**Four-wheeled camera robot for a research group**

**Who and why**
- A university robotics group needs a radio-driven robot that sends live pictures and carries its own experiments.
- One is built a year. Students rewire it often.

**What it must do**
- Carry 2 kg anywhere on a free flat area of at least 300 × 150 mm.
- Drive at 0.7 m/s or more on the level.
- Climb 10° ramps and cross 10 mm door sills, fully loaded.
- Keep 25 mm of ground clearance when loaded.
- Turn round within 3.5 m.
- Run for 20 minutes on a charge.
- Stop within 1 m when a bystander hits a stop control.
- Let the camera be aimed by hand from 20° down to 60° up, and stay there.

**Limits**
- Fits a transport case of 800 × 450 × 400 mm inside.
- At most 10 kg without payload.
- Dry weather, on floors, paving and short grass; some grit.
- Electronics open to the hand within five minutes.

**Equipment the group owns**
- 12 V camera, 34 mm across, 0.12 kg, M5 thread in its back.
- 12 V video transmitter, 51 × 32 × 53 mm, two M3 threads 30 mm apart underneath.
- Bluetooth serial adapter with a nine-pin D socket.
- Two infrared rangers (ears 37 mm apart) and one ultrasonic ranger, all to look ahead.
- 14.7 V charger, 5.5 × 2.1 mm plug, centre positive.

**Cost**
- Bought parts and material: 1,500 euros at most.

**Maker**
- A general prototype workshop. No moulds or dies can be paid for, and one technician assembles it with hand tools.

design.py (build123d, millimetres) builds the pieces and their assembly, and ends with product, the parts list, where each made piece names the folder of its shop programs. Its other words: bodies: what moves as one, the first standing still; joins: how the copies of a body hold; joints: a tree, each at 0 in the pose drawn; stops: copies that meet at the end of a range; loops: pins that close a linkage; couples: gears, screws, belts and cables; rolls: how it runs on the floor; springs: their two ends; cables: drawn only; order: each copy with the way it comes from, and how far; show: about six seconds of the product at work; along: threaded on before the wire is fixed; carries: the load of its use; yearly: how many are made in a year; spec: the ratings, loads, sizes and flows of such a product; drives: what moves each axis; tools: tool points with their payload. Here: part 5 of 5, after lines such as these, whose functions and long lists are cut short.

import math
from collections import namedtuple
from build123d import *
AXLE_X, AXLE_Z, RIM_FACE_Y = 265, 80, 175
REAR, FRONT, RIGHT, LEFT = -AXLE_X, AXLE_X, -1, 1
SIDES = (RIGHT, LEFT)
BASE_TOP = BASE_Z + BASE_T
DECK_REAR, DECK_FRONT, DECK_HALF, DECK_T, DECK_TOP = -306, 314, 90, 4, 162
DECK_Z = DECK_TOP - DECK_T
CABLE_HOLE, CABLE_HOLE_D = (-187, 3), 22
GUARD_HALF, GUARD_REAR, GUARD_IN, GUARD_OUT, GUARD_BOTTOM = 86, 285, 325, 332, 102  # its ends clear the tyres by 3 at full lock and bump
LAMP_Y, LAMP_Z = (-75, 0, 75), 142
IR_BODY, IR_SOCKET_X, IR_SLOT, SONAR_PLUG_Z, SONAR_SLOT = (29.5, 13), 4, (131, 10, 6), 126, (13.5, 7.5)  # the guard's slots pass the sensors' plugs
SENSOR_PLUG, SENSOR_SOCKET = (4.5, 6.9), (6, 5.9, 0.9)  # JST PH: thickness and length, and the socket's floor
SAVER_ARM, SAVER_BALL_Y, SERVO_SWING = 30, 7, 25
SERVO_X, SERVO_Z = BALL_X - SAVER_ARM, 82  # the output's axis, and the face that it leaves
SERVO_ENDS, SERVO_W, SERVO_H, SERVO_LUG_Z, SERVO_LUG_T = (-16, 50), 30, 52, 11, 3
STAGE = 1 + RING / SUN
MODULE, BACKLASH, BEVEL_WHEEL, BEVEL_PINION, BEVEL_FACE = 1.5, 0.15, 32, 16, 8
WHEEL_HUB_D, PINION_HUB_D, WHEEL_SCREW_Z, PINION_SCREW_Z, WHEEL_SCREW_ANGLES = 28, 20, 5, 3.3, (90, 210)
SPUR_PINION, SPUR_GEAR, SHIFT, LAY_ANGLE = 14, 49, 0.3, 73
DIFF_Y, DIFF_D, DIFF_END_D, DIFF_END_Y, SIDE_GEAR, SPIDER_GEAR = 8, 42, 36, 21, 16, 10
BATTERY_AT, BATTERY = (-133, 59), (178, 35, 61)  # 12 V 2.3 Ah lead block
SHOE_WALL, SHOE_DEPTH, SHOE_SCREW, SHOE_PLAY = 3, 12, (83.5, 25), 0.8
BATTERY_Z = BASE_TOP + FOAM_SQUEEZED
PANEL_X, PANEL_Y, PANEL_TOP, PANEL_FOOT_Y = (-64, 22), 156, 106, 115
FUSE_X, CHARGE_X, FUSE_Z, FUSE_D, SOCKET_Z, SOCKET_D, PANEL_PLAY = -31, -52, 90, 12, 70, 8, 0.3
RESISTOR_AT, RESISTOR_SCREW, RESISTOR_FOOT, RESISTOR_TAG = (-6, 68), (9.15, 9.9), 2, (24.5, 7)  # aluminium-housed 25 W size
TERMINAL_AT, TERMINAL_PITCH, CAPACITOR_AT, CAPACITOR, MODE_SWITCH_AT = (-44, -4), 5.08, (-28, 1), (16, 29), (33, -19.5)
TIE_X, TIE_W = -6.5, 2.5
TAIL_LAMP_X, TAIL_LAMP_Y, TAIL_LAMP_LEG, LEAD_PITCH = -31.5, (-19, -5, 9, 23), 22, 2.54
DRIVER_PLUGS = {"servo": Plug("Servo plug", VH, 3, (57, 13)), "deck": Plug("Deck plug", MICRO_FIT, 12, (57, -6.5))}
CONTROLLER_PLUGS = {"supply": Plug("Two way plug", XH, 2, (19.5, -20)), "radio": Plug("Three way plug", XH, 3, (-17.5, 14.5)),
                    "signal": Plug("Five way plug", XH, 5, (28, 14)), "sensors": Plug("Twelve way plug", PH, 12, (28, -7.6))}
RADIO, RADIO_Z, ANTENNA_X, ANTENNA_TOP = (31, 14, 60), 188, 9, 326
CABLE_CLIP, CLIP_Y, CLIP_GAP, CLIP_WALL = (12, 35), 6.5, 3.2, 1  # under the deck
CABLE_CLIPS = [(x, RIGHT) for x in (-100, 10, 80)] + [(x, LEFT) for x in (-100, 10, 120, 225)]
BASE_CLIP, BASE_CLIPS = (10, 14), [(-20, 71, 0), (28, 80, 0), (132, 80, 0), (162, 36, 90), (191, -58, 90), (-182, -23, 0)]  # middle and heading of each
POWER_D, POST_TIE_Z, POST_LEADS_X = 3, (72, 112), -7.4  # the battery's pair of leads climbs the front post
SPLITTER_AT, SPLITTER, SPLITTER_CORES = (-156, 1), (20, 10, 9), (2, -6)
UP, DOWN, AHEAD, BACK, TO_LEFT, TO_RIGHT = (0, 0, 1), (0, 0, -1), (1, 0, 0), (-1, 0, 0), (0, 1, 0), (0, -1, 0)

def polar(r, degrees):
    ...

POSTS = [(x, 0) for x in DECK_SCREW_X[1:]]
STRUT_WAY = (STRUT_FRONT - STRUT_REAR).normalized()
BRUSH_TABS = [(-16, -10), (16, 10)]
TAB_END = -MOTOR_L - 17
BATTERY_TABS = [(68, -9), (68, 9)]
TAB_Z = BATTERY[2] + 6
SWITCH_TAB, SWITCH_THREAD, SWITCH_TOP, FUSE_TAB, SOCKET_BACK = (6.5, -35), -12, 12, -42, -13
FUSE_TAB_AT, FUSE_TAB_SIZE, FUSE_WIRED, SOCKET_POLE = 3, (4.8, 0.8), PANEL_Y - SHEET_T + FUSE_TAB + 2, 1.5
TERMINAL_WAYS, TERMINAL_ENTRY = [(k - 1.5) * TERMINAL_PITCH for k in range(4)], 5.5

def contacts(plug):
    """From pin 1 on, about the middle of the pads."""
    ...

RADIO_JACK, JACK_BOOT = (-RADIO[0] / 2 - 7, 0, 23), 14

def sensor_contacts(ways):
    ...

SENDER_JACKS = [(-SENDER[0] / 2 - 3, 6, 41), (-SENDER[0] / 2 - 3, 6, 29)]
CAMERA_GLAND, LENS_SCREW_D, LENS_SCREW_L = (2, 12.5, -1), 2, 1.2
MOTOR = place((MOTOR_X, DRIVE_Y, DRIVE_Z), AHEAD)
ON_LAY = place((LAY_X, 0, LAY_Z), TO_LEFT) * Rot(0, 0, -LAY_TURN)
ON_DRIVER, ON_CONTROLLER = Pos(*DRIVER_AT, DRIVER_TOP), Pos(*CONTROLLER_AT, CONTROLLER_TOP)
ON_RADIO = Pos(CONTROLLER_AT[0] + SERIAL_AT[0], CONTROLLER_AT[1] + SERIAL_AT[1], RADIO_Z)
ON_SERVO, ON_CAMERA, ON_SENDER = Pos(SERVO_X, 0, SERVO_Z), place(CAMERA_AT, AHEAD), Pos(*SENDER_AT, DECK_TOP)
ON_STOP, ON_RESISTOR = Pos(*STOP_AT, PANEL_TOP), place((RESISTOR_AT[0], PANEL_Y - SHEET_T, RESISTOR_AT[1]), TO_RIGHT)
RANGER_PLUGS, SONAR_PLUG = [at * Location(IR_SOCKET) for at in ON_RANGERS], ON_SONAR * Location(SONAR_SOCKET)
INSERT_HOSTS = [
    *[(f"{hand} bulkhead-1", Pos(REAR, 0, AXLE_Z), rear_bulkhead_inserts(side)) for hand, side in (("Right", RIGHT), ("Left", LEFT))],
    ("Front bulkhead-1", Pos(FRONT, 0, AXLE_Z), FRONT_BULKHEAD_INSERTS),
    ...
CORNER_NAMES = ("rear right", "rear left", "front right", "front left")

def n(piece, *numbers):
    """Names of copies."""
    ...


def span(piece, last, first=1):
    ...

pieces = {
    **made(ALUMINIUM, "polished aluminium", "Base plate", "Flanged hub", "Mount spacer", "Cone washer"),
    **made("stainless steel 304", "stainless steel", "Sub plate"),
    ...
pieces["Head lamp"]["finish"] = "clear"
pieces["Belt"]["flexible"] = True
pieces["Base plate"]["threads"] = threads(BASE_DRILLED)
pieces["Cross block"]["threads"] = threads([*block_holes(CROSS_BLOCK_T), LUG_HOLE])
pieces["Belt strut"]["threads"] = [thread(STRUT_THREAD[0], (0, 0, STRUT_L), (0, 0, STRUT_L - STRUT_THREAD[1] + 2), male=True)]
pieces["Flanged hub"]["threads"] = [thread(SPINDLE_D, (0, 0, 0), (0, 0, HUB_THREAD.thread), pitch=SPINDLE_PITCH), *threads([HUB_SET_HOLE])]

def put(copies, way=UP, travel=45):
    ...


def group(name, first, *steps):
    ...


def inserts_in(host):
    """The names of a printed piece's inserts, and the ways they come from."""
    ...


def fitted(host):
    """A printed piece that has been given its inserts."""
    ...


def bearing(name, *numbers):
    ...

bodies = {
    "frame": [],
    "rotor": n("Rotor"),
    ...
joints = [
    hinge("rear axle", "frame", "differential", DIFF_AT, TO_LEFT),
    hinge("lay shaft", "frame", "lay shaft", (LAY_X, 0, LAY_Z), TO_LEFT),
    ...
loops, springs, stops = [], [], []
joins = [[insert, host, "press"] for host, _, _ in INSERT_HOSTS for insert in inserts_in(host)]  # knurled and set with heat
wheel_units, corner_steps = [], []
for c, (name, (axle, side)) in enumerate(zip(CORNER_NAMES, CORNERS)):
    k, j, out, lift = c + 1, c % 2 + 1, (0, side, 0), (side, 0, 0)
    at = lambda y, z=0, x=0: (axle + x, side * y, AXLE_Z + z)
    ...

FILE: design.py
couples = [
    {"follows": "lay shaft", "drive": "rear axle", "ratio": -SPUR_GEAR / SPUR_PINION, "between": ["Lay pinion-1", "Spur gear-1"]},
    {"follows": "cross shaft", "drive": "lay shaft", "between": ["Small pulley-1", "Large pulley-1"], "belt": "Belt-1"},
    {"follows": "spindle", "drive": "cross shaft", "ratio": BEVEL_PINION / BEVEL_WHEEL, "between": ["Bevel wheel-1", "Bevel pinion-1"]},
    {"follows": "first carrier", "drive": "spindle", "ratio": STAGE, "between": ["First carrier-1", "Second planet-1"], "unit": True},
    {"follows": "rotor", "drive": "first carrier", "ratio": STAGE, "between": ["Rotor-1", "First planet-1"], "unit": True},
    {"follows": "upper spider", "drive": "right output", "ratio": SIDE_GEAR / SPIDER_GEAR, "between": ["Spider gear-1", "Side gear-1"], "unit": True},
    {"follows": "lower spider", "drive": "right output", "ratio": SIDE_GEAR / SPIDER_GEAR, "between": ["Spider gear-2", "Side gear-1"], "unit": True},
    {"follows": "left output", "drive": "upper spider", "ratio": -SPIDER_GEAR / SIDE_GEAR, "between": ["Side gear-2", "Spider gear-1"], "unit": True},
]

ON_DRIVER_BOARD = [*span("Upper transistor", 2), *span("Lower transistor", 2), *n("Terminal"), *n("Capacitor"), *n("Mode switch"), *n("Servo plug"), *n("Deck plug")]
ON_CONTROLLER_BOARD = [*n("Serial plug"), *span("Tail lamp", 4), *[f"{plug.piece}-1" for plug in CONTROLLER_PLUGS.values()]]
UNDER_DECK = span("Cable clip", len(CABLE_CLIPS)) + n("Lead splitter")
joins += [
    *[[copy, "Driver board-1", "solder"] for copy in ON_DRIVER_BOARD],
    *[[copy, "Controller board-1", "solder"] for copy in ON_CONTROLLER_BOARD],
    *[[pad, "Heat sink-1", "glue"] for pad in span("Thermal pad", 4)],
    *[[f"Head lamp-{k}", "Front guard-1", "glue"] for k in (1, 2, 3)],
    *[[f"Block bearing outer-{k}", "Motor block-1" if k < 3 else "Cross block-1", "press"] for k in (1, 2, 3, 4)],
    *[[f"{name} bearing outer-{k}", f"{hand} bulkhead-1", "press"] for name in ("Differential", "Lay") for k, hand in ((1, "Right"), (2, "Left"))],
    *[[f"Block dowel-{k}", "Motor block-1" if k < 3 else "Cross block-1", "press"] for k in (1, 2, 3, 4)],
    *[[dowel, f"{hand} bulkhead-1", "press"] for hand, numbers in (("Right", (1, 2, 5)), ("Left", (3, 4, 6))) for dowel in n("Bulkhead dowel", *numbers)],
    *[[copy, "Deck-1", "glue"] for copy in UNDER_DECK],
    *[[copy, "Base plate-1", "glue"] for copy in span("Foam pad", 2) + span("Base clip", len(BASE_CLIPS))],
    *[[tie, "Deck post-2", "tie"] for tie in span("Post tie", 2)],
    *[["Charge diode-1", copy, "solder"] for copy in ("Charging socket-1", "Charge fuse-1")],
    *[[f"Ranger plug-{k}", f"Infrared ranger-{k}", "press"] for k in (1, 2)],
    ["Sonar plug-1", "Sonar-1", "press"],
    ["Clamp band-1", "Gear case-1", "clamp"],
    ["Clamp band-1", "Saddle-1", "clamp"],
    ["Cable tie-1", "Heat sink-1", "tie"],
    ["Radio-1", "Serial plug-1", "press"],  # plugged in, and held by the grip of shell and contacts
]

GEARMOTOR_PARTS = [*n("Motor can"), *span("Magnet", 2), *n("Brush cap"), *n("Rotor"), *n("Gear case"), *n("Clutch ring"), *n("Shift clip"), *n("Ring gear"), *span("Clutch lock screw", 4),
                   *span("First planet", 3), *span("Second planet", 3), *n("First carrier"), *n("Spindle"), *n("Spindle bush")]
order = [
    {"put": n("Base plate")},
    put(span("Base clip", len(BASE_CLIPS)), UP, 10),
    *[group(f"{host} with inserts", [host], *[put([insert], way, 10) for insert, way in inserts_in(host).items()]) for host, _, _ in INSERT_HOSTS],
    # drive unit
    group("motor block", n("Motor block"), put(bearing("Block bearing", 1), BACK), put(bearing("Block bearing", 2), AHEAD), put(n("Bevel shaft"), AHEAD), put(n("Wheel shim"), AHEAD), put(n("Bevel wheel"), AHEAD),
          *[put(n("Bevel set screw", k), (0, *polar(1, a))) for k, a in enumerate(WHEEL_SCREW_ANGLES, 1)]),
    group("gearmotor", GEARMOTOR_PARTS, put(n("Flanged hub"), AHEAD), put(n("Chuck screw"), AHEAD), put(["@motor block"], AHEAD), put(n("Hub set screw"))),
    group("cross block", n("Cross block"), put(bearing("Block bearing", 3), TO_RIGHT), put(bearing("Block bearing", 4), TO_LEFT), put(n("Cross shaft"), TO_LEFT), put(n("Pinion shim", 1), TO_RIGHT),
          put(n("Pinion shim", 2), TO_LEFT), put(n("Bevel pinion"), TO_RIGHT), put(n("Small pulley"), TO_LEFT), put(span("Small set screw", 2))),
    group("belt strut", n("Belt strut"), put(n("Strut nut"), STRUT_WAY, 20)),
    group("drive", n("Sub plate"), put(n("Saddle")), put(["@gearmotor"]), put(n("Block dowel", 1, 2), DOWN), put(n("Block screw", 1, 2), DOWN), {"put": n("Clamp band"), "in_place": "opened"},
          put(n("Clamp worm")), put(span("Saddle screw", 4), DOWN), put(["@cross block"], TO_LEFT), put(n("Block dowel", 3, 4), DOWN), put(n("Block screw", 3, 4), DOWN),
          put(["@belt strut"], -STRUT_WAY, 15)),
    put(span("Mount spacer", 4)),
    put(["@drive"]),
    put(span("Cone washer", 4), DOWN),
    put(span("Mount bolt", 4), DOWN),
    put(span("Mount washer", 4), UP, 9),
    put(n("Mount nut", 3), UP, 7),  # finger-tight, so that the drive can slide
    # rear axle: with the drive slid right back, the belt goes over the flanges and round the strut, before the left bulkhead closes it in
    *[group(f"{hand} bulkhead", fitted(f"{hand.title()} bulkhead-1"), put(bearing("Lay bearing", j), way, 8), put(bearing("Differential bearing", j), way, 10), put(n("Bulkhead dowel", 4 + j), UP, 10))
      for j, hand, way in ((1, "right", TO_LEFT), (2, "left", TO_RIGHT))],
    group("differential", [*n("Differential case"), *span("Side gear", 2), *span("Spider gear", 2)], put(n("Spur gear"), TO_RIGHT, 50), put(span("Gear screw", 4), TO_RIGHT, 18)),
    group("lay shaft", n("Lay shaft"), put(n("Lay pinion"), TO_RIGHT), put(n("Large pulley"), TO_LEFT), put(n("Pinion set screw") + n("Pulley set screw"), Plane(ON_LAY).y_dir, 14), put(n("Pulley shim"), TO_LEFT)),
    group("rear axle", ["@right bulkhead"], put(["@differential"], TO_LEFT), put(["@lay shaft"], TO_LEFT, 70)),
    put(["@rear axle"]),
    put(n("Bulkhead dowel", 1, 2), DOWN),
    put(n("Axle screw", 1, 2), DOWN),
    {"put": n("Belt"), "in_place": "wound"},  # an endless loop
    put(["@left bulkhead"], TO_LEFT),
    put(n("Bulkhead dowel", 3, 4), DOWN),
    put(n("Axle screw", 3, 4), DOWN),
    put(n("Bridge")),
    put(span("Axle screw", 8, 5)),
    # the strut is screwed out into its seat until the belt is tight, and locked; only then are the four mount nuts tightened, the third by an open spanner under the pinion
    put(n("Mount nut", 1, 2, 4), UP, 7),
    put(n("Shock tower", 1), BACK),
    put(span("Tower screw", 4), BACK),
    put(n("Gear cover"), DOWN, 125),
    put(span("Cover screw", 4), DOWN),
    *[group(f"drive shaft {j}", n("Half shaft", j), *[step for i in (2 * j - 1, 2 * j) for step in (put(n("Joint block", i), UP, 20), put(n("Joint pin", i), AHEAD, 25))],
            put(n(f"{hand} output"), (0, -side, 0), 15), put(n("Rear stub axle", j), (0, side, 0), 15), put(n("Lock pin", 2 * j - 1, 2 * j), UP, 28), put(span("Lock clip", 4 * j, 4 * j - 3), AHEAD, 7))
      for j, hand, side in ((1, "Right", RIGHT), (2, "Left", LEFT))],
    *[put([f"@drive shaft {j}"], (0, side, 0)) for j, side in enumerate(SIDES, 1)],
    # front axle and the four corners
    put(fitted("Front bulkhead-1")),
    put(span("Bulkhead screw", 4), DOWN),
    put(n("Shock tower", 2), AHEAD),
    put(span("Tower screw", 8, 5), AHEAD),
    *corner_steps,
    # steering
    *[group(f"track rod {j}", n("Track rod", j), *[put(copies, (0, way * side, 0), 15) for i, way in ((2 * j - 1, -1), (2 * j, 1)) for copies in (n("Track rod nut", i), n("Link socket", i) + n("Link ball", i))]) for j, side in enumerate(SIDES, 1)],
    group("servo", n("Servo bracket"), put(n("Servo case") + n("Servo output")), put(span("Servo screw", 4)), put(span("Servo nut", 4), DOWN, 7), put(n("Servo saver"), DOWN, 8), put(n("Saver screw"), DOWN, 18)),
    put(["@servo"]),
    put(n("Bracket screw", 1, 2), DOWN),
    put(n("Bracket nut", 1, 2), UP, 6.5),
    *[step for j in (1, 2) for step in (put([f"@track rod {j}"], BACK, 8), put(n("Ball screw", 2 * j - 1), UP, 15), put(n("Ball screw", 2 * j), DOWN, 15))],
    # supply and driver
    put(span("Foam pad", 2)),
    put(n("Battery")),
    {"put": fitted("Battery shoe-1"), "path": [[-SHOE_DEPTH - 1, 0, 0], [0, 12, 0], [0, 0, 110]]},
    put(fitted("Battery shoe-2"), UP, 110),
    put(span("Shoe screw", 4), DOWN),
    group("switch panel", n("Switch panel"), put(n("Brake resistor"), TO_RIGHT), put(span("Resistor screw", 2), TO_RIGHT), put(span("Resistor nut", 2), TO_LEFT),
          put(n("Stop nut"), TO_RIGHT), put(n("Main switch") + n("Stop button")), put(n("Charging socket"), TO_LEFT), put(n("Socket nut"), TO_RIGHT),
          put(n("Fuse holder") + n("Charge fuse"), TO_RIGHT), put(span("Panel nut", 2), TO_LEFT), put(n("Charge diode"), TO_RIGHT)),
    group("stop panel", n("Stop panel"), put(n("Brake resistor", 2), TO_LEFT), put(n("Resistor screw", 3, 4), TO_LEFT), put(n("Resistor nut", 3, 4), TO_RIGHT),
          put(n("Stop nut", 2), TO_LEFT), put(n("Main switch", 2) + n("Stop button", 2))),
    put(["@switch panel"]),
    put(["@stop panel"]),
    put(n("Bracket screw", 3, 4, 5, 6), DOWN),
    *[{"put": n("Bracket nut", k), "path": [[0, 0, 7], [20 * way, 0, 0]]} for k, way in ((3, -1), (4, 1), (5, 1), (6, -1))],
    put(span("Driver post", 4)),
    put(span("Driver post screw", 4), DOWN),
    group("driver", n("Driver board"), put(n("Heat sink")), put(n("Driver screw", 5, 6), DOWN), put(span("Thermal pad", 4), BACK), put(ON_DRIVER_BOARD[:4]),
          put(span("Insulating bush", 4), BACK), put(span("Transistor screw", 4), BACK), put(ON_DRIVER_BOARD[4:]), {"put": n("Cable tie"), "in_place": "tied"}),
    put(["@driver"]),
    put(span("Driver screw", 4)),
    put(span("Deck post", 2)),
    put(span("Post screw", 2), DOWN),
    {"put": span("Post tie", 2), "in_place": "tied"},
    # deck
    group("controller", n("Controller board"), put(ON_CONTROLLER_BOARD), put(span("Serial screw", 2), DOWN)),
    group("camera", n("Camera") + n("Lens") + span("Lens screw", 2), put(n("Ball stud"), BACK)),
    group("guard", n("Front guard"), put(span("Head lamp", 3), BACK), put(span("Infrared ranger", 2) + n("Sonar"), AHEAD), put(span("Sensor screw", 4) + span("Sonar screw", 2), AHEAD), put(span("Sensor nut", 6), BACK),
          put(span("Ranger plug", 2), UP, 8), put(n("Sonar plug"), BACK, 10)),
    group("deck", n("Deck"), put(n("Right rail") + n("Left rail"), DOWN), put(["@guard"], DOWN), put(span("Edge screw", 4) + span("Guard screw", 3)), put(span("Edge nut", 7), DOWN),
          put(span("Board spacer", 4)), put(["@controller"]), put(span("Controller screw", 4)), put(span("Controller nut", 4), DOWN),
          put(n("Camera foot")), put(n("Foot screw"), DOWN), put(n("Camera plate", 1), TO_RIGHT), put(n("Clamp screw", 1), TO_RIGHT), put(["@camera"], TO_LEFT), put(n("Camera plate", 2), TO_LEFT),
          put(n("Clamp screw", 2), TO_LEFT), put(n("Wing nut", 1), TO_LEFT), put(n("Wing nut", 2), TO_RIGHT), put(n("Transmitter") + n("Whip")), put(span("Transmitter screw", 2), DOWN), put(UNDER_DECK, DOWN)),
    put(["@deck"]),
    put(span("Deck screw", 2) + n("Bridge screw")),
    put(n("Radio") + n("Antenna socket") + n("Antenna")),
    *wheel_units,
]

# Rails, all from the 12 V battery through the 15 A fuse and both stop buttons in series, which are also the main switches:
#   12 V, 15 A limit  driver terminal, bridge of four transistors, motor: 2.5 mm2 wire
#   6 V, 5 A          step-down converter on the driver, steering servo: three-core lead
#   12 V, 1 A         resettable fuse on the driver; controller, camera, transmitter, head lamps: 0.25 mm2 wire, all in the one deck plug
#   5 V, 0.3 A        regulator on the controller; microcontroller, radio, rangers, tail lamps
#   14.7 V, 0.7 A     charger: its socket, centre plus, feeds the battery through a diode and a 2 A fuse, and so is dead without a charger: 1 mm2 wire
# Pressed, either stop button takes the driver off the battery and lays it on its own brake resistor: the motor brakes with 13 A at most, and on the level the robot should stand within 0.5 m, which is to be tested; on a ramp the resistors do not hold it.
# While neither battery nor resistor takes the braking current, a suppressor on the driver holds its rail under 19 V.
# Signals: two bridge inputs, servo pulse, battery voltage and current limit between the boards; rangers, sonar and head lamps by one ribbon; video from the camera's splitter to the transmitter.
CHARGE_D, WIRE_D, THIN_D, VIDEO_D, LOOM_Z, FLOOR_Z = 2, 1.4, 1, 3, DECK_Z - CLIP_WALL - CLIP_GAP / 2, BASE_TOP + CLIP_WALL + CLIP_GAP / 2
# flat cables: the middle and the heading at each point
SERVICE_LOOP = [(98, -19, 154, 20), (112, 0, 149, 80), (118, 22, 146, 60), (133, 30, 145, 0), (147, 16, 145, -80), (151, -8, 145, -72), (172, -33, 144, -38)]
RIBBON_RUN = [(-209, 34, 175, -35), (-196, 24, 168, -50), (-188, 15, 166, -80), (-187, 11, 160, -90), (-187, 16, 154.5, -90), (-183, 27, 155, -135),
              *[(x, 32, LOOM_Z, 180) for x in (-168, -150, 215, 232)], (252, 20, 154, 135), (268, 6, 151, 165)]


def lead(d, colour, leaves, arrives, *points):
    """A cable on the frame through points, with the ways it leaves the first and arrives at the last."""
    p = [Vector(point) for point in points]
    ways = [Vector(leaves), *[(c - b).normalized() + (b - a).normalized() for a, b, c in zip(p, p[1:], p[2:])], Vector(arrives)]
    return {"d": d, "finish": f"{colour} plastic", "through": [["frame", list(at), list(way.normalized())] for at, way in zip(p, ways)]}


def pole(board, plugs, name, k=None):
    """Where a wire enters a plug."""
    plug = plugs[name]
    return (board * Pos(*plug.at) * Pos(*((0, 0) if k is None else contacts(plug)[k]), plug.series.high)).position


def deck_pole(k):
    return pole(ON_DRIVER, DRIVER_PLUGS, "deck", k)


def through_deck(hole):
    x, y = CABLE_HOLE[0] + hole[0], CABLE_HOLE[1] + hole[1]
    return [Vector(x, y, DECK_TOP + 2), Vector(x + 1, y, DECK_Z - 1)]


def beside(run, offset):
    """The points of one core of a flat cable."""
    return [Vector(x, y, z) + Vector(polar(offset, heading + 90)) for x, y, z, heading in run]


def loom(lane, end):
    """Forward through the clips under the deck, round the service loop in the empty bay, and down into a plug of the driver."""
    y = -11 - 2 * lane
    return [*[(x, y, LOOM_Z) for x in (-122, -108, -92, 72, 86)], *beside(SERVICE_LOOP, (5 - lane) * WIRE_D), (end.X - 14, end.Y + 8, 141), end + Vector(0, 0, 18), end]


def in_clip(k, aside=0.0, way=1):
    """Two points of a lead, at either end of a clip on the base."""
    x, y, heading = BASE_CLIPS[k]
    return [Vector(x, y, FLOOR_Z) + Vector(polar(way * end * (BASE_CLIP[0] / 2 + 1), heading)) + Vector(polar(aside, heading + 90)) for end in SIDES]


def to_driver(side):
    """One of the battery's two leads, along the left edge of the base and up the front post."""
    aside, (x, y) = side * POWER_D / 2, POSTS[1]
    return [*in_clip(1, aside), *in_clip(2, aside), *beside([(155, 70, FLOOR_Z, -50)], aside), *in_clip(3, -aside, -1), (x - 8 + aside, y + 14 - aside, 53 - aside),
            *[(x + POST_LEADS_X, y - aside, z + rise) for z in POST_TIE_Z for rise in (-5, 0, TIE_W + 2)]]


def from_deck(lane, hole, end):
    top, under = through_deck(hole)
    y = -11 - 2 * lane
    return [top, under, (under.X + 7, (under.Y + y) / 2, 148), (-160, y, 151), *loom(lane, end)]


def to_splitter(hole, aside):
    top = through_deck(hole)[0]
    return [top + Vector(-1, 0, 2), top + Vector(4, 0, -9), splitter_face(-1, aside)]


def board_wire(colour, plug, k, lane, hole, *between):
    start = pole(ON_CONTROLLER, CONTROLLER_PLUGS, plug, k)
    return lead(WIRE_D, colour, UP, DOWN, start, start + Vector(5.5, 0, 5.5), *between, *from_deck(lane, hole, deck_pole(k + (6 if plug == "supply" else 0))))


def ribbon(core, arrives, *ends):
    """A core of the twelve-core flat cable, which is split behind the guard: each sensor has its own supply and ground."""
    start = pole(ON_CONTROLLER, CONTROLLER_PLUGS, "sensors", core)
    return lead(THIN_D, "#d9d2bc", UP, arrives, start, start + Vector(5, -1, 4.5), *beside(RIBBON_RUN, (core - 5.5) * THIN_D), *ends)


def sensor_poles(plug, ways):
    """From left to right."""
    return sorted(((plug * Pos(x, 0, SENSOR_SOCKET[2] + SENSOR_PLUG[1])).position for x in sensor_contacts(ways)), key=lambda at: -at.Y)


def ranger_cores(first, plug):
    return [ribbon(first + k, DOWN, (290, 0.4 * end.Y, 139), (316, 0.95 * end.Y, IR_SLOT[0] + 1), (GUARD_OUT, end.Y, IR_SLOT[0]), end) for k, end in enumerate(sensor_poles(plug, 3))]


TERMINALS = [(ON_DRIVER * Pos(TERMINAL_AT[0] - 1, TERMINAL_AT[1] + y, TERMINAL_ENTRY)).position for y in TERMINAL_WAYS]
MOTOR_TABS = [(MOTOR * Pos(x, y - 2.4, TAB_END + 2)).position for x, y in BRUSH_TABS]
BATTERY_POLES = [(BATTERY_AT[0] + x + 3, BATTERY_AT[1] + y, BATTERY_Z + TAB_Z) for x, y in BATTERY_TABS]
fuse_pole = lambda x, edge, tab: (x + edge * FUSE_TAB_SIZE[0] / 2, FUSE_WIRED, FUSE_Z + tab * FUSE_TAB_AT)
SOCKET_SLEEVE = (CHARGE_X, PANEL_Y + SOCKET_BACK, SOCKET_Z - SOCKET_POLE)
RESISTOR_POLES = [(ON_RESISTOR * Pos(way * RESISTOR_TAG[0], 0, RESISTOR_TAG[1])).position for way in SIDES]
SWITCH_POLES = [(ON_STOP * Pos(k * SWITCH_TAB[0], -3.2, SWITCH_TAB[1] + 2)).position for k in (-1, 0, 1)]
RIGHT_SWITCH_POLES, RIGHT_RESISTOR_POLES = ([(-at.X, -at.Y, at.Z) for at in poles] for poles in (SWITCH_POLES, RESISTOR_POLES))
JACKS = [(ON_SENDER * Pos(at)).position for at in SENDER_JACKS]
lamp_leg = lambda k, way: (GUARD_IN, LAMP_Y[k] + way * LEAD_PITCH / 2, LAMP_Z)
video = lambda k: deck_pole(8 + k)
splitter_face = lambda end, aside: (SPLITTER_AT[0] + end * SPLITTER[0] / 2, SPLITTER_AT[1] + aside, DECK_Z + SPLITTER_CORES[1])
CAMERA_RUN = [(ON_CAMERA * Pos(CAMERA_GLAND)).position, (-156, 21, 237), (-176, 17, 221), (-185, 12, 194), *to_splitter((3, 4), SPLITTER_CORES[0])]
camera_cables = [lead(VIDEO_D, "#d9d2bc", BACK, AHEAD, *CAMERA_RUN)] + [
    lead(THIN_D, colour, BACK, DOWN, *[Vector(at) + Vector(0, 0.5 - k, 0) for at in (*CAMERA_RUN, *[splitter_face(end, SPLITTER_CORES[0]) for end in (-0.5, 0.8, 1.2)])], *loom(k, video(3 - k)))
    for k, colour in enumerate(("black", "#e8402a"))]
for cable in camera_cables:
    cable["through"][0][0] = "camera"
cables = [
    lead(POWER_D, "#e8402a", AHEAD, BACK, BATTERY_POLES[1], (-42, 70, 120), (-25, 82, 115), (-17, 102, 101), fuse_pole(FUSE_X, 1, 1)),
    lead(POWER_D, "#e8402a", AHEAD, TO_LEFT, fuse_pole(FUSE_X, 1, -1), (-15, 115, 82), (-7, 122, 74), SWITCH_POLES[0]),
    lead(POWER_D, "#e8402a", BACK, BACK, fuse_pole(FUSE_X, -1, -1), fuse_pole(CHARGE_X, 1, 1)),
    lead(POWER_D, "#e8402a", TO_RIGHT, TO_RIGHT, SWITCH_POLES[1], (0, 108, 68), (7, 89, 55), *to_driver(LEFT), (152, -7, 130), (120, -28, 138), (93, -49, 133), (84, -59, 119), (76, -72, 106), (58, -90, 94), (30, -106, 82), (11, -118, 74), RIGHT_SWITCH_POLES[0]),
    lead(POWER_D, "#e8402a", TO_LEFT, AHEAD, RIGHT_SWITCH_POLES[1], (5, -117, 66), (28, -104, 62), (60, -88, 68), (84, -74, 84), (98, -64.5, 93), TERMINALS[0]),
    lead(CHARGE_D, "#e8402a", TO_LEFT, AHEAD, RIGHT_SWITCH_POLES[2], (-14, -122, 72), (-25, -127, 70), (-27, -140, 68), RIGHT_RESISTOR_POLES[1]),
    # shares a ferrule with the battery's black lead
    lead(CHARGE_D, "black", AHEAD, AHEAD, RIGHT_RESISTOR_POLES[0], (39, -138, 66), (47, -116, 72), (60, -97, 82), (76, -80, 93), (87, -63, 103), (93, -54, 104), (99, -50, 99.5), TERMINALS[3] + Vector(-4, 0, 2.5)),
    lead(POWER_D, "black", AHEAD, AHEAD, BATTERY_POLES[0], (-43, 51, 121), (-33, 56, 110), (-40, 66, 70), (-36, 70.5, 55), *in_clip(0), *to_driver(RIGHT), (149, -1, 128), (120, -19, 131), (100, -34, 121), (92, -43, 104), (100, -47, 94), TERMINALS[3]),
    lead(CHARGE_D, "#e8402a", TO_RIGHT, BACK, SWITCH_POLES[2], (14, 122, 72), (25, 127, 70), (27, 140, 68), RESISTOR_POLES[1]),
    lead(CHARGE_D, "black", BACK, BACK, RESISTOR_POLES[0], (-39, 138, 66), (-38, 112, 67), (-28, 84, 84), (-25, 62, 113), (-38, 54, 124), BATTERY_POLES[0]),
    lead(CHARGE_D, "black", TO_RIGHT, TO_LEFT, SOCKET_SLEEVE, (-49, 134, 62), (-36, 132, 60), (-28, 138, 65), RESISTOR_POLES[0] + Vector(3, -1.2, 0)),
    lead(POWER_D, "#e8402a", DOWN, AHEAD, MOTOR_TABS[0], (-203, -65, 61), (-190, -62, 57), (-176, -57, 51.5), (-160, -54, 50.3), (-60, -54, 50.3), (5, -54, 50.3), (50, -48, 50.5), (76, -41, 53), (89, -42, 64), (88, -49, 81), (97, -52, 92), TERMINALS[2]),
    lead(POWER_D, "#e8402a", DOWN, AHEAD, MOTOR_TABS[1], (-211, -27, 72), (-202, -23, 55), *in_clip(5), (-156, -32, 50), (-134, -44, 50), (-112, -49, 50), (-60, -50.5, 50), (5, -51, 50), (50, -45, 49.6), (78, -37, 49.6), (108, -37, 49.6), (150, -36, 49.6),
         (181, -39, 50), *in_clip(4, way=-1), (174, -77, 50), (140, -71, 51), (112, -64, 54), (91, -63, 61), (82, -60, 75), (94, -58, 90), TERMINALS[1]),
    *[lead(WIRE_D, colour, TO_RIGHT, DOWN, (SERVO_X + 1.5 * (1 - k), SERVO_ENDS[0] - 2, SERVO_Z + SERVO_H - 7), (209 - k, -35 + 2 * k, 125), pole(ON_DRIVER, DRIVER_PLUGS, "servo", k))
      for k, colour in enumerate(("#e8702a", "#e8402a", "#4a2c1c"))],
    board_wire("#e83a4a", "supply", 0, 10, (-6, -6), (-217, 21, 180), (-204, 7, 173)),
    board_wire("white", "supply", 1, 9, (-4, -5), (-216, 23, 181), (-204, 10, 172)),
    *[board_wire(colour, "signal", k, 8 - k, hole, (-208 + k, 50 + 2 * k, 181), (-204 + k, 28, 178), (-197 + k, 13, 172))
      for k, (colour, hole) in enumerate((("#e83a4a", (-8, -2)), ("white", (-6, 0)), ("#3a3ac0", (-4, 2)), ("#e8c820", (-2, 4)), ("#e8c820", (-1, 6.5))))],
    *camera_cables,
    lead(VIDEO_D, "#d9d2bc", BACK, AHEAD, JACKS[1], (-160, -46, 187), (-176, -18, 182), (-183, -3, 175), *to_splitter((4, -3), -2)),
    *[lead(WIRE_D, "black", BACK, DOWN, *[Vector(at) + Vector(0, 0, WIRE_D * (k - 0.5)) for at in (JACKS[0], (-162, -47, 200), (-180, -20, 190))], (-187 - k, -5, 177), *from_deck(2 + k, (-1.5 * k, -6), video(1 - k))) for k in (0, 1)],
    *[lead(THIN_D, colour, DOWN, DOWN, (ON_RADIO * Pos(RADIO_JACK) * Pos(2, k - 0.5, -JACK_BOOT)).position, (-276, 70 + k, 190), (-273, 64 + 2 * k, 189), pole(ON_CONTROLLER, CONTROLLER_PLUGS, "radio", k))
      for k, colour in enumerate(("#e8402a", "#e8c820"))],
    ribbon(0, AHEAD, (292, 36, 142), (312, 72, 141), lamp_leg(2, 1)),
    *ranger_cores(1, RANGER_PLUGS[1]),
    *[ribbon(4 + k, AHEAD, (290, end.Y + 1, 138), (312, end.Y, end.Z + 1), end) for k, end in enumerate(sensor_poles(SONAR_PLUG, 4))],
    *ranger_cores(8, RANGER_PLUGS[0]),
    ribbon(11, AHEAD, (292, -34, 142), (312, -72, 141), lamp_leg(0, -1)),
    *[lead(THIN_D, "#e8402a", BACK, AHEAD, lamp_leg(k, 1), (317, LAMP_Y[k] + 12, LAMP_Z), (317, LAMP_Y[k + 1] - 12, LAMP_Z), lamp_leg(k + 1, -1)) for k in (0, 1)],
]

product = {
    "name": "Four-wheeled research robot",
    "yearly": 1,
    "pieces": pieces,
    "bodies": bodies,
    "joins": joins,
    "joints": joints,
    "loops": loops,
    "couples": couples,
    "springs": springs,
    "stops": stops,
    "cables": cables,
    "order": order,
    # 0.06 Nm at 10 A and 0.09 Nm at the limit of 15 A, through 44.4 x 3.5 at 64%; 17,000 rpm gives 109 rpm and 0.9 m/s
    "drives": [
        {"joint": "rear axle", "by": ["Motor can-1", "Rotor-1"], "rated": 6, "peak": 9, "speed": 656},
        {"joint": "steering", "by": ["Servo case-1", "Servo output-1"], "rated": 1.5, "peak": 2.4, "speed": 300},
    ],
    "rolls": {"along": AHEAD, "wheels": [[f"{name} wheel", f"Tyre-{k}"] for k, name in enumerate(CORNER_NAMES, 1)], "driven_by": "rear right wheel"},
    "tools": [{"on": "Deck-1", "at": (60, 0, DECK_TOP), "payload_kg": 2}],
    "carries": [{"on": ["Deck-1"], "newtons": 20}],
    "show": [
        {"move": {"rear axle": 135, "front right suspension": 10}, "seconds": 0.9},
        {"move": {"rear axle": 270, "front right suspension": 0, "rear right suspension": 10}, "seconds": 0.9},
        {"move": {"rear right suspension": 0, "steering": SERVO_SWING, "camera tilt": 30}, "seconds": 1},
        {"move": {"steering": -SERVO_SWING, "camera tilt": -15}, "seconds": 1.2},
        {"move": {"steering": 0, "camera tilt": 0}, "seconds": 0.7},
        {"move": {"rear axle": 0}, "seconds": 1.4},
    ],
    "spec": {"grams": 7600, "volts": 12, "size": [696, 2 * RIM_FACE_Y, ANTENNA_TOP]},
}
